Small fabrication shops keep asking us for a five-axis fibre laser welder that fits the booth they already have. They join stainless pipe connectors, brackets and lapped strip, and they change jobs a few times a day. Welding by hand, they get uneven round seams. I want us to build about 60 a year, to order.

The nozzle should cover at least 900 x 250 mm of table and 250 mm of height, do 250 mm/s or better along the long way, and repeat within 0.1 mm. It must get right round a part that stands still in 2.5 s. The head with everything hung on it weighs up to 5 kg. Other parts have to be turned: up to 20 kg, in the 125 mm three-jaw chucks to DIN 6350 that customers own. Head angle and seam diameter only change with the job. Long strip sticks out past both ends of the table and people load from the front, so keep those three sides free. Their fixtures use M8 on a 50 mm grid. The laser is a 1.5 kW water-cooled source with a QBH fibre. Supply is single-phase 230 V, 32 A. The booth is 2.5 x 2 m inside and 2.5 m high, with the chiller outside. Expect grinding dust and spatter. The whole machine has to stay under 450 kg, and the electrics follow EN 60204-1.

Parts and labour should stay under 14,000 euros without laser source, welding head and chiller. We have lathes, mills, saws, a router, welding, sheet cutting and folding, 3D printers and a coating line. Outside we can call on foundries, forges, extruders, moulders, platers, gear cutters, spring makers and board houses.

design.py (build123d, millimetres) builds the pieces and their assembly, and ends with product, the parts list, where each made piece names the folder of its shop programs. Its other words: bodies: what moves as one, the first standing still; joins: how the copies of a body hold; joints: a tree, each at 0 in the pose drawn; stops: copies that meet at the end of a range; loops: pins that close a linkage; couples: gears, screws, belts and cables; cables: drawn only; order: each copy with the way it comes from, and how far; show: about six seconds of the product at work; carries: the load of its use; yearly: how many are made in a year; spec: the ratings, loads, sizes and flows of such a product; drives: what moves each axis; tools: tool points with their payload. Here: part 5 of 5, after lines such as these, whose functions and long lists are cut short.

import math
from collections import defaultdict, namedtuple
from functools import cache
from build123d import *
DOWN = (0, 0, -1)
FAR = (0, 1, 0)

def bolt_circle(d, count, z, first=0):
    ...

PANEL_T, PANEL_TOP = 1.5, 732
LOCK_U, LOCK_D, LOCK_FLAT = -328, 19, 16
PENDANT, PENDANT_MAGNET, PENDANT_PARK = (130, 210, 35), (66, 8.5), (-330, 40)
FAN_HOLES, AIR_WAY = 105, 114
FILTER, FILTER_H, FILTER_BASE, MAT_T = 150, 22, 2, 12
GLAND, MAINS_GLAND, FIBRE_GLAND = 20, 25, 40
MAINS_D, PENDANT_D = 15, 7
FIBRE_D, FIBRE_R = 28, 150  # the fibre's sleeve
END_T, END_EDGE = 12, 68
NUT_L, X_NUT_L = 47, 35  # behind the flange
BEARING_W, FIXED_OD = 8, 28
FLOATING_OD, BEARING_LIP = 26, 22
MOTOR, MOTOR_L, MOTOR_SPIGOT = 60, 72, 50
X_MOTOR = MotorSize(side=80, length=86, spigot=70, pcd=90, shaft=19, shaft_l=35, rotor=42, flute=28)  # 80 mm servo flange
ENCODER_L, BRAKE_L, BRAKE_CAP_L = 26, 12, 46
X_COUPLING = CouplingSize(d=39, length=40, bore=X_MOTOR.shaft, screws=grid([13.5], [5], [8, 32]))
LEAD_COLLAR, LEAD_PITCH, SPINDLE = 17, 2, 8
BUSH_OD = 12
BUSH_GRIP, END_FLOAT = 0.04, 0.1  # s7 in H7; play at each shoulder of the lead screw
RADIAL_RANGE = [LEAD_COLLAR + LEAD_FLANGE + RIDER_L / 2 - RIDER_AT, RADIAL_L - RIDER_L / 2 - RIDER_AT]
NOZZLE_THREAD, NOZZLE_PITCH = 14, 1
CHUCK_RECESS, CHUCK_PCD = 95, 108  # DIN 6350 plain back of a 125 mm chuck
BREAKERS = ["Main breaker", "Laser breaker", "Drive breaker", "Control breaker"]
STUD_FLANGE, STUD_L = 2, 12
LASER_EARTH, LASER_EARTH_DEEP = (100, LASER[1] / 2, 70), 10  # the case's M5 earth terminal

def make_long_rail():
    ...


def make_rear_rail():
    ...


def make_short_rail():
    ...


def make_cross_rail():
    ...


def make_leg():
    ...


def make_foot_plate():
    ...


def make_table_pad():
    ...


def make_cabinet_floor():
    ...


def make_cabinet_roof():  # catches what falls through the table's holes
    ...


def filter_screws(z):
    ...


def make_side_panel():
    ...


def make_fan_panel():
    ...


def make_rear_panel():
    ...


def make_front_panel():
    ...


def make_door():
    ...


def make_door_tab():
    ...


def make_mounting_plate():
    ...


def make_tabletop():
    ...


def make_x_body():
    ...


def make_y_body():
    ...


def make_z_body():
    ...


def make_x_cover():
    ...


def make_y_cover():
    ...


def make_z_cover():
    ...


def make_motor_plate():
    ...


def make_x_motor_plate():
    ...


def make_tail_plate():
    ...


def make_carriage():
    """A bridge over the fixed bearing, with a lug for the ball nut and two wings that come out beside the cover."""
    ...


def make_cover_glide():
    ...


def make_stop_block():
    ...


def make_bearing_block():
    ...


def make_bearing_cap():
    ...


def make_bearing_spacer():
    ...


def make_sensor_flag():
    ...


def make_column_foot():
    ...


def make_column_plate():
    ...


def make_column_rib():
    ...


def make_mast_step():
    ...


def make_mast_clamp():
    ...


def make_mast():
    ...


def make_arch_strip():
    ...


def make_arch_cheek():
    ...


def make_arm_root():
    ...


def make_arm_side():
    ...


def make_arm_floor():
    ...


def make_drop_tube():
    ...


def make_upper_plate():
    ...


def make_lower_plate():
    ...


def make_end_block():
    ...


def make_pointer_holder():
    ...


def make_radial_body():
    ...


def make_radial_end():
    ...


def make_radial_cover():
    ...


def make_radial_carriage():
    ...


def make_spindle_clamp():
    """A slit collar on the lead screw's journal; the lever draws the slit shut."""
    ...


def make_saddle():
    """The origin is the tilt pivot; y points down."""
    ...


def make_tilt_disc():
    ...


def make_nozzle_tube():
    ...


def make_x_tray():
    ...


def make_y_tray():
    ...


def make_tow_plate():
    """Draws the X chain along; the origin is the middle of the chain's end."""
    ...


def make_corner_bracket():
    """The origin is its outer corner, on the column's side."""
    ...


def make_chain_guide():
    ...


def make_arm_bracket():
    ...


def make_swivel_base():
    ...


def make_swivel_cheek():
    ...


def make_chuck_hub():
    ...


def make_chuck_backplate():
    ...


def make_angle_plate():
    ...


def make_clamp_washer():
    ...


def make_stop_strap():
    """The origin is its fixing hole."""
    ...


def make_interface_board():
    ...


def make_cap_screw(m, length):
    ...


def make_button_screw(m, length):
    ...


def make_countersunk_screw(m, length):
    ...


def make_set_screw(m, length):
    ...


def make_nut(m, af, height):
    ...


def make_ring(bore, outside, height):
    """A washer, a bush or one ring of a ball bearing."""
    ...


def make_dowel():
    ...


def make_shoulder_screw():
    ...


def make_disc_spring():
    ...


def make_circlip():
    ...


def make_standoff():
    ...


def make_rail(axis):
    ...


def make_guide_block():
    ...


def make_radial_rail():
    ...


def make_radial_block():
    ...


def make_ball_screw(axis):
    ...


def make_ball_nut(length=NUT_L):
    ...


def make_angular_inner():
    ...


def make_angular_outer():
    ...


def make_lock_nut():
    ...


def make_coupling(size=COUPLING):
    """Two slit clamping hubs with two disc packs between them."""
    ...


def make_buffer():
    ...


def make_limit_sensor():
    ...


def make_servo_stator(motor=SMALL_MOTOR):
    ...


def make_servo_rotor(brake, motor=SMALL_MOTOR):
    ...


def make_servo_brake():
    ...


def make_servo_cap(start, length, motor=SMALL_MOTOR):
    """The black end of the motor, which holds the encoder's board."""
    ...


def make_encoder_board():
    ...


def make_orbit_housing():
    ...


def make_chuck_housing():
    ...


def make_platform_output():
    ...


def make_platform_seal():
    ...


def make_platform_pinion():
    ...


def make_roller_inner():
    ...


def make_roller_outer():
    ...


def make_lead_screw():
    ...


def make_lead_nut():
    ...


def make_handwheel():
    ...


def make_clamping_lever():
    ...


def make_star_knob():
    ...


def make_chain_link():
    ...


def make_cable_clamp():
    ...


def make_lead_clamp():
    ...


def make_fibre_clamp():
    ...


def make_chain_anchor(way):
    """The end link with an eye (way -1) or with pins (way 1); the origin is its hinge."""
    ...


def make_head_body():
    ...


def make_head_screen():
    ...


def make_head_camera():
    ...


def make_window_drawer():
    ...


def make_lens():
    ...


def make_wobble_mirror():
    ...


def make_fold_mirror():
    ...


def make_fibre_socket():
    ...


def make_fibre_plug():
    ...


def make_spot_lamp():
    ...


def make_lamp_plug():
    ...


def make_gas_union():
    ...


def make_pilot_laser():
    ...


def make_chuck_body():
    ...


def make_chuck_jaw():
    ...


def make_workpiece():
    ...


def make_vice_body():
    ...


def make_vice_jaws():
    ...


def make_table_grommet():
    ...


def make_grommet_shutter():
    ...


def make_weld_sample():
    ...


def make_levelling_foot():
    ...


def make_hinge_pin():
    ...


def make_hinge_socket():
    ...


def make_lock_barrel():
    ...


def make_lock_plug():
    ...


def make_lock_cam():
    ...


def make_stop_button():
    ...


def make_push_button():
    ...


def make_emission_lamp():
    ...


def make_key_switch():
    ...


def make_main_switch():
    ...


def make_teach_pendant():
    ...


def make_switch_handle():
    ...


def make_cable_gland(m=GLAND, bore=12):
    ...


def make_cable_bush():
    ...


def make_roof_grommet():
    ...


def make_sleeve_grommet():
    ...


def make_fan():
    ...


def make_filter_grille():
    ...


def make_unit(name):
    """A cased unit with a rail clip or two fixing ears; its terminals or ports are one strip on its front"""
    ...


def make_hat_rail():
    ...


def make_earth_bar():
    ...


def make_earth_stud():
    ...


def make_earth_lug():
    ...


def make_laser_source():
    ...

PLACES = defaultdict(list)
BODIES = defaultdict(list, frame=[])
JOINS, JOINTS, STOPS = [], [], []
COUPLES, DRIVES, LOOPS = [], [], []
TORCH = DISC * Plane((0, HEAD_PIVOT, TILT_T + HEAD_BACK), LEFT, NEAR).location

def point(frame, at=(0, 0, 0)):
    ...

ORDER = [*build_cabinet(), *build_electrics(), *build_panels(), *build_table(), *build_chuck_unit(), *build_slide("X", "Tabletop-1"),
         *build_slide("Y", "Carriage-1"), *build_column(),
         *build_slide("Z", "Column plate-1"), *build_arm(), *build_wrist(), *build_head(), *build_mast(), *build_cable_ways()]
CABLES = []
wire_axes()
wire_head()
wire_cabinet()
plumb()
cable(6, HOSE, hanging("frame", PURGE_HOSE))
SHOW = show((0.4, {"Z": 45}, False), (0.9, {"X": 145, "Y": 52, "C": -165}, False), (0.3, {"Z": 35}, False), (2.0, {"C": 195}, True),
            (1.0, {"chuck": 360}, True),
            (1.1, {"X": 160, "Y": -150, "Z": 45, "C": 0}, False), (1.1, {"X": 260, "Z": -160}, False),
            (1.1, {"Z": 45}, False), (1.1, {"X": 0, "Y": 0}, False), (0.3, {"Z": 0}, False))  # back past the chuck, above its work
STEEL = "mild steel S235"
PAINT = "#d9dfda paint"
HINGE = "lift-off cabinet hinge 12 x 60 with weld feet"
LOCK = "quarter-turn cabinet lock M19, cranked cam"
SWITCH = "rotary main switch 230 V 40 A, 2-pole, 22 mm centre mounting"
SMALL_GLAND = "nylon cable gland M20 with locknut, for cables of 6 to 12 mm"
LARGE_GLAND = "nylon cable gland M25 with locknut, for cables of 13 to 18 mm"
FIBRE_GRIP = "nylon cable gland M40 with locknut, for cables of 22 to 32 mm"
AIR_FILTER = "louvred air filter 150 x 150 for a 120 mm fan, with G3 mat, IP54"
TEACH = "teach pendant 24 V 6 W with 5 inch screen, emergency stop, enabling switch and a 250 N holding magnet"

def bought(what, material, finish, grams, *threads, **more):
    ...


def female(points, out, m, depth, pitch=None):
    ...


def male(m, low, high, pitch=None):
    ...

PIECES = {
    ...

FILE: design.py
    "Pilot laser": bought("red dot laser module 12 x 40, 24 V, 1 mW", "aluminium", "black paint", 14),
    "Chuck body": bought("three-jaw scroll chuck 125, DIN 6350", "steel", "ground steel", 4100,
                         female(bolt_circle(CHUCK_PCD, 3, 0, 30), DOWN, 8, 14)),
    "Chuck jaw": bought("three-jaw scroll chuck 125, DIN 6350", "steel", "bright steel", 160),
    "Workpiece": bought("perforated pipe connector 16", "stainless steel 304", "stainless steel", 28, prop=True),
    "Weld sample": bought("lap weld sample", "stainless steel 304", "stainless steel", 580, prop=True),
    "Vice body": bought("machine vice 100", "cast iron", "#2c2a80 paint", 5200),
    "Vice jaws": bought("machine vice 100", "steel", "grey steel", 1800),
    "Table grommet": bought("desk cable grommet 50", "ABS", "light grey plastic", 12),
    "Grommet shutter": bought("shutter of a desk cable grommet 50", "ABS", "light grey plastic", 4),
    "Levelling foot": bought("levelling foot M12 x 80, base 60, 500 kg", "zinc steel", "zinc steel", 110, male(12, 0, 80)),
    "Hinge pin": bought(HINGE, STEEL, PAINT, 32),
    "Hinge socket": bought(HINGE, STEEL, PAINT, 22),
    "Lock barrel": bought(LOCK, "zinc die-cast", "chrome", 18, male(LOCK_D, -16, 0, 1)),
    "Lock plug": bought(LOCK, "zinc die-cast", "chrome", 16, female([(0, 0, -18)], DOWN, 4, 10)),
    "Lock ring": bought(LOCK, "zinc steel", "zinc steel", 3, female([(0, 0, 0)], DOWN, LOCK_D, 3, 1)),
    "Lock cam": bought(LOCK, "zinc steel", "zinc steel", 16),
    "Stop button": bought("emergency stop button 22 mm, one-piece, 40 mm head, 2 NC, 24 V 3 A", "PA6", "red plastic", 50,
                          male(22, -15, 0, 1.5)),
    **{name: bought(f"push button 22 mm, one-piece, {colour}, 1 NO, 24 V 3 A", "PA6", f"{colour} plastic", 30, male(22, -15, 0, 1.5))
       for name, colour in (("Reset button", "blue"), ("Start button", "green"))},
    "Key switch": bought("key selector switch 22 mm, 3 positions, stay put, 2 NO, 24 V 3 A", "PA6", "black plastic", 45, male(22, -15, 0, 1.5)),
    "Emission lamp": bought("LED pilot lamp 22 mm, amber, 24 V 0.5 W", "PA6", "orange plastic", 25, male(22, -15, 0, 1.5)),
    "Teach pendant": bought(TEACH, "ABS", "dark grey plastic", 650),
    "Pendant magnet": bought(TEACH, "neodymium magnet", "black rubber", 105),
    "Collar nut": bought("collar nut M22 x 1.5 of a panel button", "PA6", "grey plastic", 2, female([(0, 0, 0)], DOWN, 22, 6, 1.5)),
    "Main switch": bought(SWITCH, "PA6", "black plastic", 120, male(22, -PANEL_T, 10, 1.5)),
    "Switch handle": bought(SWITCH, "PA6", "red plastic", 35, female([(0, 0, 0)], DOWN, 22, 12, 1.5)),
    "Cable gland": bought(SMALL_GLAND, "PA6", "black plastic", 10, male(GLAND, -10, 0, 1.5)),
    "Gland nut": bought(SMALL_GLAND, "PA6", "black plastic", 2, female([(0, 0, 0)], DOWN, GLAND, 6, 1.5)),
    "Mains gland": bought(LARGE_GLAND, "PA6", "black plastic", 16, male(MAINS_GLAND, -10, 0, 1.5)),
    "Mains gland nut": bought(LARGE_GLAND, "PA6", "black plastic", 3, female([(0, 0, 0)], DOWN, MAINS_GLAND, 6, 1.5)),
    "Cable bush": bought("slit strain relief grommet for twelve leads, for a 50 mm hole in a 1.5 mm panel", "rubber EPDM",
                         "black rubber", 19),
    "Fibre gland": bought(FIBRE_GRIP, "PA6", "black plastic", 48, male(FIBRE_GLAND, -10, 0, 1.5)),
    "Fibre gland nut": bought(FIBRE_GRIP, "PA6", "black plastic", 7, female([(0, 0, 0)], DOWN, FIBRE_GLAND, 6, 1.5)),
    "Fibre clamp": bought("split swivelling strain relief for a 28 mm hose pack", "PA6", "black plastic", 85),
    "Roof grommet": bought("rubber grommet for a 14 mm hole, 14 x 5, 1.5 mm panel", "rubber EPDM", "black rubber", 1.4),
    "Sleeve grommet": bought("push-in sleeve grommet for a 14 mm hole", "rubber EPDM", "black rubber", 2),
    "Lead clamp": bought("split strain relief block for four leads", "PA6", "black plastic", 12),
    "Fan": bought("axial fan 120 x 120 x 25, 24 V 4 W, 135 m3/h", "PBT", "black plastic", 150,
                  female(filter_screws(0), DOWN, 4, 12)),
    "Filter grille": bought(AIR_FILTER, "ABS", "light grey plastic", 160),
    "Filter mat": bought(AIR_FILTER, "polyester felt", "white fabric", 6),
    "Servo drive": bought("AC servo drive 230 V 400 W, 2.8 A, 9.3 A peak, separate control supply, safe torque off", "aluminium", "dark grey plastic", 850),
    "X servo drive": bought("AC servo drive 230 V 750 W, 5.5 A, 16.9 A peak, separate control supply, safe torque off", "aluminium", "dark grey plastic", 1100),
    "Motion controller": bought("five-axis motion controller with PLC and laser outputs, 24 V 15 W", "steel", "black paint", 900),
    "Wobble controller": bought("wobble head controller 24 V 60 W, with +-15 V output", "steel", "light grey paint", 700),
    "Power supply": bought("enclosed power supply 230 V to 24 V 150 W, 6.5 A", "aluminium", "aluminium", 480),
    "Mains filter": bought("mains filter 230 V 20 A", "steel", "zinc steel", 350),
    "Braking resistor": bought("aluminium-housed wirewound resistor 100 ohm 80 W, with two leads", "aluminium", "aluminium", 180),
    "Main breaker": bought("circuit breaker 230 V 40 A, 2-pole, with 30 mA residual current trip, type F", "PA6", "white plastic", 240),
    **{name: bought(f"circuit breaker 230 V {amps} A, 2-pole", "PA6", "white plastic", 220)
       for name, amps in zip(BREAKERS[1:], (32, 16, 6))},
    "Hat rail": bought("top-hat rail EN 60715 35 x 7.5, cut to length", "zinc steel", "zinc steel", 90),
    "Earth bar": bought("earth terminal bar, 14 ways", "brass", "brass", 150),
    "Earth stud": bought("earthing weld stud M5 x 10 with a 13 mm flange", STEEL, "copper", 4, male(5, STUD_FLANGE, STUD_L)),
    "Contactor": bought("contactor 230 V 25 A, coil 24 V", "PA6", "grey plastic", 480),
    "Safety relay": bought("configurable safety relay 24 V, 20 inputs, 4 two-channel outputs with delay, manual reset", "PA6", "yellow plastic", 320),
    "Gas valve": bought("solenoid valve 2/2 for argon, 24 V 5 W, 6 mm push-in ports", "brass", "black plastic", 180),
    "Pressure switch": bought("gas pressure switch 0 to 6 bar, 24 V, in line", "brass", "black plastic", 70),
    "Flow switch": bought("water flow switch 1 to 30 l/min, 24 V, with push-in fittings", "brass", "brass", 260),
    "Toothed washer": bought("toothed lock washer DIN 6797 A 5.3", "spring steel", "zinc steel", 0.3),
    "Earth lug": bought("ring terminal M5 for 4 to 6 mm2", "copper", "tin", 3),
    "Laser source": bought("fibre laser source 1500 W at 1080 nm, 230 V 5 kW, water cooled, rack case", "steel", "black paint", 22000,
                           female([LASER_EARTH], FAR, 5, LASER_EARTH_DEEP)),
}

if __name__ == "__main__":
    assembly = Compound(children=[
        *[place * piece for piece in [make_short_rail()] for place in PLACES["Short rail"]],  # Short rail
        *[place * piece for piece in [make_long_rail()] for place in PLACES["Long rail"]],  # Long rail
        *[place * piece for piece in [make_cross_rail()] for place in PLACES["Cross rail"]],  # Cross rail
        *[place * piece for piece in [make_rear_rail()] for place in PLACES["Rear rail"]],  # Rear rail
        *[place * piece for piece in [make_foot_plate()] for place in PLACES["Foot plate"]],  # Foot plate
        *[place * piece for piece in [make_leg()] for place in PLACES["Leg"]],  # Leg
        *[place * piece for piece in [make_cabinet_floor()] for place in PLACES["Cabinet floor"]],  # Cabinet floor
        *[place * piece for piece in [make_cabinet_roof()] for place in PLACES["Cabinet roof"]],  # Cabinet roof
        *[place * piece for piece in [make_table_pad()] for place in PLACES["Table pad"]],  # Table pad
        *[place * piece for piece in [make_mounting_plate()] for place in PLACES["Mounting plate"]],  # Mounting plate
        *[place * piece for piece in [make_interface_board()] for place in PLACES["Interface board"]],  # Interface board
        *[place * piece for piece in [make_fan_panel()] for place in PLACES["Fan panel"]],  # Fan panel
        *[place * piece for piece in [make_rear_panel()] for place in PLACES["Rear panel"]],  # Rear panel
        *[place * piece for piece in [make_front_panel()] for place in PLACES["Front panel"]],  # Front panel
        *[place * piece for piece in [make_door()] for place in PLACES["Door"]],  # Door
        *[place * piece for piece in [make_door_tab()] for place in PLACES["Door tab"]],  # Door tab
        *[place * piece for piece in [make_side_panel()] for place in PLACES["Side panel"]],  # Side panel
        *[place * piece for piece in [make_tabletop()] for place in PLACES["Tabletop"]],  # Tabletop
        *[place * piece for piece in [make_angle_plate()] for place in PLACES["Angle plate"]],  # Angle plate
        *[place * piece for piece in [make_clamp_washer()] for place in PLACES["Clamp washer"]],  # Clamp washer
        *[place * piece for piece in [make_stop_strap()] for place in PLACES["Stop strap"]],  # Stop strap
        *[place * piece for piece in [make_swivel_base()] for place in PLACES["Swivel base"]],  # Swivel base
        *[place * piece for piece in [make_swivel_cheek()] for place in PLACES["Swivel cheek"]],  # Swivel cheek
        *[place * piece for piece in [make_chuck_hub()] for place in PLACES["Chuck hub"]],  # Chuck hub
        *[place * piece for piece in [make_chuck_backplate()] for place in PLACES["Chuck backplate"]],  # Chuck backplate
        *[place * piece for piece in [make_x_body()] for place in PLACES["X body"]],  # X body
        *[place * piece for piece in [make_carriage()] for place in PLACES["Carriage"]],  # Carriage
        *[place * piece for piece in [make_bearing_block()] for place in PLACES["Bearing block"]],  # Bearing block
        *[place * piece for piece in [make_bearing_cap()] for place in PLACES["Bearing cap"]],  # Bearing cap
        *[place * piece for piece in [make_bearing_spacer()] for place in PLACES["Bearing spacer"]],  # Bearing spacer
        *[place * piece for piece in [make_cover_glide()] for place in PLACES["Cover glide"]],  # Cover glide
        *[place * piece for piece in [make_motor_plate()] for place in PLACES["Motor plate"]],  # Motor plate
        *[place * piece for piece in [make_x_motor_plate()] for place in PLACES["X motor plate"]],  # X motor plate
        *[place * piece for piece in [make_tail_plate()] for place in PLACES["Tail plate"]],  # Tail plate
        *[place * piece for piece in [make_sensor_flag()] for place in PLACES["Sensor flag"]],  # Sensor flag
        *[place * piece for piece in [make_x_cover()] for place in PLACES["X cover"]],  # X cover
        *[place * piece for piece in [make_y_body()] for place in PLACES["Y body"]],  # Y body
        *[place * piece for piece in [make_y_cover()] for place in PLACES["Y cover"]],  # Y cover
        *[place * piece for piece in [make_column_rib()] for place in PLACES["Column rib"]],  # Column rib
        *[place * piece for piece in [make_corner_bracket()] for place in PLACES["Corner bracket"]],  # Corner bracket
        *[place * piece for piece in [make_column_plate()] for place in PLACES["Column plate"]],  # Column plate
        *[place * piece for piece in [make_mast_step()] for place in PLACES["Mast step"]],  # Mast step
        *[place * piece for piece in [make_mast_clamp()] for place in PLACES["Mast clamp"]],  # Mast clamp
        *[place * piece for piece in [make_column_foot()] for place in PLACES["Column foot"]],  # Column foot
        *[place * piece for piece in [make_z_body()] for place in PLACES["Z body"]],  # Z body
        *[place * piece for piece in [make_stop_block()] for place in PLACES["Stop block"]],  # Stop block
        *[place * piece for piece in [make_z_cover()] for place in PLACES["Z cover"]],  # Z cover
        *[place * piece for piece in [make_arm_floor()] for place in PLACES["Arm floor"]],  # Arm floor
        *[place * piece for piece in [make_arm_side()] for place in PLACES["Arm side"]],  # Arm side
        *[place * piece for piece in [make_arm_root()] for place in PLACES["Arm root"]],  # Arm root
        *[place * piece for piece in [make_drop_tube()] for place in PLACES["Drop tube"]],  # Drop tube
        *[place * piece for piece in [make_upper_plate()] for place in PLACES["Upper plate"]],  # Upper plate
        *[place * piece for piece in [make_radial_body()] for place in PLACES["Radial body"]],  # Radial body
        *[place * piece for piece in [make_radial_carriage()] for place in PLACES["Radial carriage"]],  # Radial carriage
        *[place * piece for piece in [make_radial_end()] for place in PLACES["Radial end"]],  # Radial end
        *[place * piece for piece in [make_radial_cover()] for place in PLACES["Radial cover"]],  # Radial cover
        *[place * piece for piece in [make_spindle_clamp()] for place in PLACES["Spindle clamp"]],  # Spindle clamp
        *[place * piece for piece in [make_end_block()] for place in PLACES["End block"]],  # End block
        *[place * piece for piece in [make_lower_plate()] for place in PLACES["Lower plate"]],  # Lower plate
        *[place * piece for piece in [make_pointer_holder()] for place in PLACES["Pointer holder"]],  # Pointer holder
        *[place * piece for piece in [make_saddle()] for place in PLACES["Saddle"]],  # Saddle
        *[place * piece for piece in [make_nozzle_tube()] for place in PLACES["Nozzle tube"]],  # Nozzle tube
        *[place * piece for piece in [make_tilt_disc()] for place in PLACES["Tilt disc"]],  # Tilt disc
        *[place * piece for piece in [make_arch_strip()] for place in PLACES["Arch strip"]],  # Arch strip
        *[place * piece for piece in [make_arch_cheek()] for place in PLACES["Arch cheek"]],  # Arch cheek
        *[place * piece for piece in [make_mast()] for place in PLACES["Mast"]],  # Mast
        *[place * piece for piece in [make_x_tray()] for place in PLACES["X tray"]],  # X tray
        *[place * piece for piece in [make_y_tray()] for place in PLACES["Y tray"]],  # Y tray
        *[place * piece for piece in [make_tow_plate()] for place in PLACES["Tow plate"]],  # Tow plate
        *[place * piece for piece in [make_arm_bracket()] for place in PLACES["Arm bracket"]],  # Arm bracket
        *[place * piece for piece in [make_chain_guide()] for place in PLACES["Chain guide"]],  # Chain guide
        *[place * piece for piece in [make_ring(5.3, 10, 0.6)] for place in PLACES["Toothed washer"]],  # Toothed washer
        *[place * piece for piece in [make_earth_lug()] for place in PLACES["Earth lug"]],  # Earth lug
        *[place * piece for piece in [make_earth_stud()] for place in PLACES["Earth stud"]],  # Earth stud
        *[place * piece for piece in [make_levelling_foot()] for place in PLACES["Levelling foot"]],  # Levelling foot
        *[place * piece for piece in [make_hat_rail()] for place in PLACES["Hat rail"]],  # Hat rail
        *[place * piece for piece in [make_earth_bar()] for place in PLACES["Earth bar"]],  # Earth bar
        *[place * piece for piece in [make_unit("Servo drive")] for place in PLACES["Servo drive"]],  # Servo drive
        *[place * piece for piece in [make_unit("X servo drive")] for place in PLACES["X servo drive"]],  # X servo drive
        *[place * piece for piece in [make_unit("Motion controller")] for place in PLACES["Motion controller"]],  # Motion controller
        *[place * piece for piece in [make_unit("Wobble controller")] for place in PLACES["Wobble controller"]],  # Wobble controller
        *[place * piece for piece in [make_unit("Power supply")] for place in PLACES["Power supply"]],  # Power supply
        *[place * piece for piece in [make_unit("Mains filter")] for place in PLACES["Mains filter"]],  # Mains filter
        *[place * piece for piece in [make_unit("Braking resistor")] for place in PLACES["Braking resistor"]],  # Braking resistor
        *[place * piece for piece in [make_unit("Main breaker")] for place in PLACES["Main breaker"]],  # Main breaker
        *[place * piece for piece in [make_unit("Laser breaker")] for place in PLACES["Laser breaker"]],  # Laser breaker
        *[place * piece for piece in [make_unit("Drive breaker")] for place in PLACES["Drive breaker"]],  # Drive breaker
        *[place * piece for piece in [make_unit("Control breaker")] for place in PLACES["Control breaker"]],  # Control breaker
        *[place * piece for piece in [make_unit("Contactor")] for place in PLACES["Contactor"]],  # Contactor
        *[place * piece for piece in [make_unit("Safety relay")] for place in PLACES["Safety relay"]],  # Safety relay
        *[place * piece for piece in [make_unit("Gas valve")] for place in PLACES["Gas valve"]],  # Gas valve
        *[place * piece for piece in [make_unit("Pressure switch")] for place in PLACES["Pressure switch"]],  # Pressure switch
        *[place * piece for piece in [make_unit("Flow switch")] for place in PLACES["Flow switch"]],  # Flow switch
        *[place * piece for piece in [make_standoff()] for place in PLACES["Standoff"]],  # Standoff
        *[place * piece for piece in [make_laser_source()] for place in PLACES["Laser source"]],  # Laser source
        *[place * piece for piece in [make_cable_gland()] for place in PLACES["Cable gland"]],  # Cable gland
        *[place * piece for piece in [make_nut(GLAND, 26, 6)] for place in PLACES["Gland nut"]],  # Gland nut
        *[place * piece for piece in [make_fan()] for place in PLACES["Fan"]],  # Fan
        *[place * piece for piece in [make_filter_grille()] for place in PLACES["Filter grille"]],  # Filter grille
        *[place * piece for piece in [make_ring(0, AIR_WAY, MAT_T)] for place in PLACES["Filter mat"]],  # Filter mat
        *[place * piece for piece in [make_cable_gland(MAINS_GLAND, MAINS_D)] for place in PLACES["Mains gland"]],  # Mains gland
        *[place * piece for piece in [make_nut(MAINS_GLAND, 32, 6)] for place in PLACES["Mains gland nut"]],  # Mains gland nut
        *[place * piece for piece in [make_cable_bush()] for place in PLACES["Cable bush"]],  # Cable bush
        *[place * piece for piece in [make_cable_gland(FIBRE_GLAND, FIBRE_D)] for place in PLACES["Fibre gland"]],  # Fibre gland
        *[place * piece for piece in [make_nut(FIBRE_GLAND, 50, 6)] for place in PLACES["Fibre gland nut"]],  # Fibre gland nut
        *[place * piece for piece in [make_roof_grommet()] for place in PLACES["Roof grommet"]],  # Roof grommet
        *[place * piece for piece in [make_hinge_pin()] for place in PLACES["Hinge pin"]],  # Hinge pin
        *[place * piece for piece in [make_hinge_socket()] for place in PLACES["Hinge socket"]],  # Hinge socket
        *[place * piece for piece in [make_lock_barrel()] for place in PLACES["Lock barrel"]],  # Lock barrel

        *[place * piece for piece in [make_lock_plug()] for place in PLACES["Lock plug"]],  # Lock plug
        *[place * piece for piece in [make_nut(LOCK_D, 22, 3)] for place in PLACES["Lock ring"]],  # Lock ring
        *[place * piece for piece in [make_lock_cam()] for place in PLACES["Lock cam"]],  # Lock cam
        *[place * piece for piece in [make_stop_button()] for place in PLACES["Stop button"]],  # Stop button
        *[place * piece for piece in [make_ring(22, 29, 6)] for place in PLACES["Collar nut"]],  # Collar nut
        *[place * piece for piece in [make_push_button()] for place in PLACES["Reset button"]],  # Reset button
        *[place * piece for piece in [make_push_button()] for place in PLACES["Start button"]],  # Start button
        *[place * piece for piece in [make_key_switch()] for place in PLACES["Key switch"]],  # Key switch
        *[place * piece for piece in [make_emission_lamp()] for place in PLACES["Emission lamp"]],  # Emission lamp
        *[place * piece for piece in [make_teach_pendant()] for place in PLACES["Teach pendant"]],  # Teach pendant
        *[place * piece for piece in [make_ring(0, *PENDANT_MAGNET)] for place in PLACES["Pendant magnet"]],  # Pendant magnet
        *[place * piece for piece in [make_main_switch()] for place in PLACES["Main switch"]],  # Main switch
        *[place * piece for piece in [make_switch_handle()] for place in PLACES["Switch handle"]],  # Switch handle
        *[place * piece for piece in [make_sleeve_grommet()] for place in PLACES["Sleeve grommet"]],  # Sleeve grommet
        *[place * piece for piece in [make_table_grommet()] for place in PLACES["Table grommet"]],  # Table grommet
        *[place * piece for piece in [make_grommet_shutter()] for place in PLACES["Grommet shutter"]],  # Grommet shutter
        *[place * piece for piece in [make_weld_sample()] for place in PLACES["Weld sample"]],  # Weld sample
        *[place * piece for piece in [make_vice_body()] for place in PLACES["Vice body"]],  # Vice body
        *[place * piece for piece in [make_vice_jaws()] for place in PLACES["Vice jaws"]],  # Vice jaws
        *[place * piece for piece in [make_chuck_housing()] for place in PLACES["Chuck housing"]],  # Chuck housing
        *[place * piece for piece in [make_platform_output()] for place in PLACES["Chuck output"]],  # Chuck output
        *[place * piece for piece in [make_platform_pinion()] for place in PLACES["Platform pinion"]],  # Platform pinion
        *[place * piece for piece in [make_roller_inner()] for place in PLACES["Roller inner"]],  # Roller inner
        *[place * piece for piece in [make_roller_outer()] for place in PLACES["Roller outer"]],  # Roller outer
        *[place * piece for piece in [make_platform_seal()] for place in PLACES["Platform seal"]],  # Platform seal
        *[place * piece for piece in [make_servo_stator()] for place in PLACES["Servo stator"]],  # Servo stator
        *[place * piece for piece in [make_servo_rotor(0)] for place in PLACES["Servo rotor"]],  # Servo rotor
        *[place * piece for piece in [make_servo_cap(MOTOR_L, ENCODER_L)] for place in PLACES["Servo cap"]],  # Servo cap
        *[place * piece for piece in [make_encoder_board()] for place in PLACES["Servo encoder"]],  # Servo encoder
        *[place * piece for piece in [make_servo_stator(X_MOTOR)] for place in PLACES["X servo stator"]],  # X servo stator
        *[place * piece for piece in [make_servo_rotor(0, X_MOTOR)] for place in PLACES["X servo rotor"]],  # X servo rotor
        *[place * piece for piece in [make_servo_cap(X_MOTOR.length, ENCODER_L, X_MOTOR)] for place in PLACES["X servo cap"]],  # X servo cap
        *[place * piece for piece in [make_encoder_board()] for place in PLACES["X servo encoder"]],  # X servo encoder
        *[place * piece for piece in [make_shoulder_screw()] for place in PLACES["Shoulder screw"]],  # Shoulder screw
        *[place * piece for piece in [make_disc_spring()] for place in PLACES["Disc spring"]],  # Disc spring
        *[place * piece for piece in [make_chuck_body()] for place in PLACES["Chuck body"]],  # Chuck body
        *[place * piece for piece in [make_chuck_jaw()] for place in PLACES["Chuck jaw"]],  # Chuck jaw
        *[place * piece for piece in [make_workpiece()] for place in PLACES["Workpiece"]],  # Workpiece
        *[place * piece for piece in [make_dowel()] for place in PLACES["Dowel"]],  # Dowel
        *[place * piece for piece in [make_rail("X")] for place in PLACES["X rail"]],  # X rail
        *[place * piece for piece in [make_guide_block()] for place in PLACES["Guide block"]],  # Guide block
        *[place * piece for piece in [make_ball_screw("X")] for place in PLACES["X ball screw"]],  # X ball screw
        *[place * piece for piece in [make_ball_nut()] for place in PLACES["Ball nut"]],  # Ball nut
        *[place * piece for piece in [make_ball_nut(X_NUT_L)] for place in PLACES["X ball nut"]],  # X ball nut
        *[place * piece for piece in [make_angular_outer()] for place in PLACES["Bearing 7001 outer"]],  # Bearing 7001 outer
        *[place * piece for piece in [make_angular_inner()] for place in PLACES["Bearing 7001 inner"]],  # Bearing 7001 inner
        *[place * piece for piece in [make_lock_nut()] for place in PLACES["Lock nut"]],  # Lock nut
        *[place * piece for piece in [make_ring(15.7, FLOATING_OD, BEARING_W)] for place in PLACES["Bearing 6000 outer"]],  # Bearing 6000 outer
        *[place * piece for piece in [make_ring(10, 15.1, BEARING_W)] for place in PLACES["Bearing 6000 inner"]],  # Bearing 6000 inner
        *[place * piece for piece in [make_circlip()] for place in PLACES["Circlip"]],  # Circlip
        *[place * piece for piece in [make_coupling()] for place in PLACES["Coupling"]],  # Coupling
        *[place * piece for piece in [make_coupling(X_COUPLING)] for place in PLACES["X coupling"]],  # X coupling
        *[place * piece for piece in [make_buffer()] for place in PLACES["Buffer"]],  # Buffer
        *[place * piece for piece in [make_limit_sensor()] for place in PLACES["Limit sensor"]],  # Limit sensor
        *[place * piece for piece in [make_rail("Y")] for place in PLACES["Y rail"]],  # Y rail
        *[place * piece for piece in [make_ball_screw("Y")] for place in PLACES["Y ball screw"]],  # Y ball screw
        *[place * piece for piece in [make_rail("Z")] for place in PLACES["Z rail"]],  # Z rail
        *[place * piece for piece in [make_ball_screw("Z")] for place in PLACES["Z ball screw"]],  # Z ball screw
        *[place * piece for piece in [make_servo_stator()] for place in PLACES["Brake servo stator"]],  # Brake servo stator
        *[place * piece for piece in [make_servo_rotor(BRAKE_L)] for place in PLACES["Brake servo rotor"]],  # Brake servo rotor
        *[place * piece for piece in [make_servo_cap(MOTOR_L + BRAKE_L, BRAKE_CAP_L)] for place in PLACES["Brake servo cap"]],  # Brake servo cap
        *[place * piece for piece in [make_encoder_board()] for place in PLACES["Brake servo encoder"]],  # Brake servo encoder
        *[place * piece for piece in [make_servo_brake()] for place in PLACES["Servo brake"]],  # Servo brake
        *[place * piece for piece in [make_lead_clamp()] for place in PLACES["Lead clamp"]],  # Lead clamp
        *[place * piece for piece in [make_fibre_clamp()] for place in PLACES["Fibre clamp"]],  # Fibre clamp
        *[place * piece for piece in [make_orbit_housing()] for place in PLACES["Orbit housing"]],  # Orbit housing
        *[place * piece for piece in [make_platform_output()] for place in PLACES["Orbit output"]],  # Orbit output
        *[place * piece for piece in [make_ring(SPINDLE, BUSH_OD + BUSH_GRIP, END_T)] for place in PLACES["Spindle bush"]],  # Spindle bush
        *[place * piece for piece in [make_radial_rail()] for place in PLACES["Radial rail"]],  # Radial rail
        *[place * piece for piece in [make_radial_block()] for place in PLACES["Radial block"]],  # Radial block
        *[place * piece for piece in [make_lead_nut()] for place in PLACES["Lead nut"]],  # Lead nut
        *[place * piece for piece in [make_lead_screw()] for place in PLACES["Lead screw"]],  # Lead screw
        *[place * piece for piece in [make_clamping_lever()] for place in PLACES["Clamping lever"]],  # Clamping lever
        *[place * piece for piece in [make_handwheel()] for place in PLACES["Handwheel"]],  # Handwheel
        *[place * piece for piece in [make_pilot_laser()] for place in PLACES["Pilot laser"]],  # Pilot laser
        *[place * piece for piece in [make_head_body()] for place in PLACES["Head body"]],  # Head body
        *[place * piece for piece in [make_head_screen()] for place in PLACES["Head screen"]],  # Head screen
        *[place * piece for piece in [make_head_camera()] for place in PLACES["Head camera"]],  # Head camera
        *[place * piece for piece in [make_window_drawer()] for place in PLACES["Window drawer"]],  # Window drawer
        *[place * piece for piece in [make_wobble_mirror()] for place in PLACES["Wobble mirror"]],  # Wobble mirror
        *[place * piece for piece in [make_fold_mirror()] for place in PLACES["Fold mirror"]],  # Fold mirror
        *[place * piece for piece in [make_lens()] for place in PLACES["Lens"]],  # Lens
        *[place * piece for piece in [make_ring(0, 16, 2)] for place in PLACES["Cover glass"]],  # Cover glass
        *[place * piece for piece in [make_ring(22, 27, 29)] for place in PLACES["Focus ring"]],  # Focus ring
        *[place * piece for piece in [make_ring(22, 23.5, 4)] for place in PLACES["Scale ring"]],  # Scale ring
        *[place * piece for piece in [make_ring(16, 34, 12)] for place in PLACES["Collimator ring"]],  # Collimator ring
        *[place * piece for piece in [make_fibre_socket()] for place in PLACES["Fibre socket"]],  # Fibre socket
        *[place * piece for piece in [make_ring(NOZZLE_THREAD, 25, 9)] for place in PLACES["Nozzle ring"]],  # Nozzle ring
        *[place * piece for piece in [make_spot_lamp()] for place in PLACES["Spot lamp"]],  # Spot lamp
        *[place * piece for piece in [make_lamp_plug()] for place in PLACES["Lamp plug"]],  # Lamp plug
        *[place * piece for piece in [make_gas_union()] for place in PLACES["Gas union"]],  # Gas union
        *[place * piece for piece in [make_fibre_plug()] for place in PLACES["Fibre plug"]],  # Fibre plug
        *[place * piece for piece in [make_star_knob()] for place in PLACES["Star knob"]],  # Star knob
        *[place * piece for piece in [make_chain_anchor(-1)] for place in PLACES["Chain eye end"]],  # Chain eye end
        *[place * piece for piece in [make_chain_link()] for place in PLACES["Chain link"]],  # Chain link
        *[place * piece for piece in [make_chain_anchor(1)] for place in PLACES["Chain pin end"]],  # Chain pin end
        *[place * piece for piece in [make_cable_clamp()] for place in PLACES["Cable clamp"]],  # Cable clamp
        *[place * piece for piece in [make_button_screw(3, 6)] for place in PLACES["Button M3x6"]],  # Button M3x6
        *[place * piece for piece in [make_button_screw(3, 8)] for place in PLACES["Button M3x8"]],  # Button M3x8
        *[place * piece for piece in [make_button_screw(4, 6)] for place in PLACES["Button M4x6"]],  # Button M4x6
        *[place * piece for piece in [make_button_screw(4, 8)] for place in PLACES["Button M4x8"]],  # Button M4x8
        *[place * piece for piece in [make_button_screw(4, 10)] for place in PLACES["Button M4x10"]],  # Button M4x10
        *[place * piece for piece in [make_button_screw(5, 10)] for place in PLACES["Button M5x10"]],  # Button M5x10
        *[place * piece for piece in [make_button_screw(5, 12)] for place in PLACES["Button M5x12"]],  # Button M5x12
        *[place * piece for piece in [make_countersunk_screw(6, 20)] for place in PLACES["Countersunk M6x20"]],  # Countersunk M6x20
        *[place * piece for piece in [make_countersunk_screw(8, 25)] for place in PLACES["Countersunk M8x25"]],  # Countersunk M8x25
        *[place * piece for piece in [make_ring(6.4, 18, 1.6)] for place in PLACES["Large washer M6"]],  # Large washer M6
        *[place * piece for piece in [make_nut(4, 7, 3.2)] for place in PLACES["Nut M4"]],  # Nut M4
        *[place * piece for piece in [make_nut(5, 8, 4.7)] for place in PLACES["Nut M5"]],  # Nut M5
        *[place * piece for piece in [make_nut(6, 10, 5.2)] for place in PLACES["Nut M6"]],  # Nut M6
        *[place * piece for piece in [make_nut(12, 18, 10.8)] for place in PLACES["Nut M12"]],  # Nut M12
        *[place * piece for piece in [make_cap_screw(3, 8)] for place in PLACES["Screw M3x8"]],  # Screw M3x8
        *[place * piece for piece in [make_cap_screw(3, 10)] for place in PLACES["Screw M3x10"]],  # Screw M3x10
        *[place * piece for piece in [make_cap_screw(3, 12)] for place in PLACES["Screw M3x12"]],  # Screw M3x12
        *[place * piece for piece in [make_cap_screw(3, 20)] for place in PLACES["Screw M3x20"]],  # Screw M3x20
        *[place * piece for piece in [make_cap_screw(4, 6)] for place in PLACES["Screw M4x6"]],  # Screw M4x6
        *[place * piece for piece in [make_cap_screw(4, 10)] for place in PLACES["Screw M4x10"]],  # Screw M4x10
        *[place * piece for piece in [make_cap_screw(4, 12)] for place in PLACES["Screw M4x12"]],  # Screw M4x12
        *[place * piece for piece in [make_cap_screw(4, 16)] for place in PLACES["Screw M4x16"]],  # Screw M4x16
        *[place * piece for piece in [make_cap_screw(4, 20)] for place in PLACES["Screw M4x20"]],  # Screw M4x20
        *[place * piece for piece in [make_cap_screw(4, 25)] for place in PLACES["Screw M4x25"]],  # Screw M4x25
        *[place * piece for piece in [make_cap_screw(5, 10)] for place in PLACES["Screw M5x10"]],  # Screw M5x10
        *[place * piece for piece in [make_cap_screw(5, 12)] for place in PLACES["Screw M5x12"]],  # Screw M5x12
        *[place * piece for piece in [make_cap_screw(5, 16)] for place in PLACES["Screw M5x16"]],  # Screw M5x16
        *[place * piece for piece in [make_cap_screw(5, 20)] for place in PLACES["Screw M5x20"]],  # Screw M5x20
        *[place * piece for piece in [make_cap_screw(5, 25)] for place in PLACES["Screw M5x25"]],  # Screw M5x25
        *[place * piece for piece in [make_cap_screw(5, 30)] for place in PLACES["Screw M5x30"]],  # Screw M5x30
        *[place * piece for piece in [make_cap_screw(6, 12)] for place in PLACES["Screw M6x12"]],  # Screw M6x12
        *[place * piece for piece in [make_cap_screw(6, 16)] for place in PLACES["Screw M6x16"]],  # Screw M6x16
        *[place * piece for piece in [make_cap_screw(6, 20)] for place in PLACES["Screw M6x20"]],  # Screw M6x20
        *[place * piece for piece in [make_cap_screw(6, 25)] for place in PLACES["Screw M6x25"]],  # Screw M6x25
        *[place * piece for piece in [make_cap_screw(6, 35)] for place in PLACES["Screw M6x35"]],  # Screw M6x35
        *[place * piece for piece in [make_cap_screw(6, 70)] for place in PLACES["Screw M6x70"]],  # Screw M6x70
        *[place * piece for piece in [make_cap_screw(8, 16)] for place in PLACES["Screw M8x16"]],  # Screw M8x16
        *[place * piece for piece in [make_cap_screw(8, 22)] for place in PLACES["Screw M8x22"]],  # Screw M8x22
        *[place * piece for piece in [make_cap_screw(8, 25)] for place in PLACES["Screw M8x25"]],  # Screw M8x25
        *[place * piece for piece in [make_cap_screw(8, 30)] for place in PLACES["Screw M8x30"]],  # Screw M8x30
        *[place * piece for piece in [make_cap_screw(8, 35)] for place in PLACES["Screw M8x35"]],  # Screw M8x35
        *[place * piece for piece in [make_cap_screw(8, 65)] for place in PLACES["Screw M8x65"]],  # Screw M8x65
        *[place * piece for piece in [make_set_screw(3, 4)] for place in PLACES["Set screw M3x4"]],  # Set screw M3x4
        *[place * piece for piece in [make_set_screw(4, 6)] for place in PLACES["Set screw M4x6"]],  # Set screw M4x6
        *[place * piece for piece in [make_set_screw(8, 12)] for place in PLACES["Set screw M8x12"]],  # Set screw M8x12
        *[place * piece for piece in [make_ring(6.4, 12, 1.6)] for place in PLACES["Washer M6"]],  # Washer M6
        *[place * piece for piece in [make_ring(8.4, 16, 1.6)] for place in PLACES["Washer M8"]],  # Washer M8
    ])

product = {
    "name": "Five-axis fibre laser welder",
    "yearly": 60,
    "pieces": PIECES,
    "bodies": dict(BODIES),
    "joins": JOINS,
    "joints": JOINTS,
    "stops": STOPS,
    "loops": LOOPS,
    "couples": COUPLES,
    "drives": DRIVES,
    "tools": [{"on": "Nozzle tube-1", "at": point(TORCH), "payload_kg": 5},
              {"on": "Chuck body-1", "at": point(PLACES["Workpiece"][0]), "payload_kg": 20}],
    # 230 V, 32 A: 3 x 6 mm2 cord, main switch, 40 A main breaker with a 30 mA trip, then three branches. 32 A: the laser source (22 A).
    # 16 A: filter, contactor and the five drives (9 A). 6 A: the 24 V supply and the drives' control supply, so that the encoders count on after a stop.
    # 24 V, 6.5 A from the supply, 5.2 A used: motion controller with the pendant, wobble controller, safety relay and interface board.
    # +-15 V, 2 A from the wobble controller: the head's mirror. Camera, lamp and pilot laser: further cores of that lead, in the fibre sleeve.
    # Laser source: a screened cable from the motion controller carries enable, gate and 0 to 10 V for the power, and brings ready and alarm back.
    # The start button runs the program; the pendant teaches it and shows the camera's view.
    # X, Y, Z, C and chuck motors: drives 1 (5.5 A, 16.9 A peak) and 2 to 5 (2.8 A, 9.3 A peak), each by a 4 x 0.75 mm2 power cable and an encoder cable; Y, Z and C through the chains.
    # The braking resistor, on the chopper terminals of drive 3, takes the energy that the Z motor returns while it lowers the arm.
    # Z and C brakes (0.3 A each; two more cores in their power cables), gas valve and fan: outputs of the interface board, switched by the motion controller.
    # The brakes take their 24 V from the safety relay alone, and close when either it or the controller lets go.
    # Limit and home sensors of X, Y and Z and the home sensors of C and the chuck: one cable an axis to the motion controller.
    # Stop buttons on the cabinet and the pendant, and the door switch of the laser booth, which is not part of the machine: two channels each to the safety relay.
    # It opens the laser's interlock, the contactor and the brakes' supply at once; the drives stop and hold on their capacitors while the brakes close,
    # and 0.3 s later safe torque off reaches all five. The reset button re-arms it.
    # Key switch, to the safety relay: off; set-up, with no beam, and motion only while the pendant's enabling switch is held; weld.
    # The laser's interlock closes only at weld and with both flow switches made; the emission lamp and the booth's warning lamp light with it.
    # Earth: from the cord to the bar, and from there a wire each to the mounting plate, frame, panels, door, tabletop, laser source, the three slides and the arm.
    # The earth leads outside the cabinet are green-yellow cores in black chain jackets; their stripped ends are not drawn
    # Water: two circuits of the chiller, each through a flow switch; 12 mm to the laser source and back, 6 mm through the fibre sleeve to the head and back.
    # Argon: pressure switch, valve, fibre sleeve; a fork inside the sleeve, which is not drawn, feeds the nozzle and the side pipe
    # The ties that gather the cabinet's wires into looms are not drawn
    "cables": CABLES,
    "order": ORDER,
    "show": SHOW,
    "carries": [{"on": ["Chuck body-1"], "newtons": 200}, {"on": ["Tilt disc-1"], "newtons": 50}],
    "spec": {"grams": 370000, "volts": 230, "watts": 7300,
             "work": [{"drive": "handwheel", "by": "hand", "out": "radius", "travel": RADIAL_RANGE[1] - RADIAL_RANGE[0]}]},
}
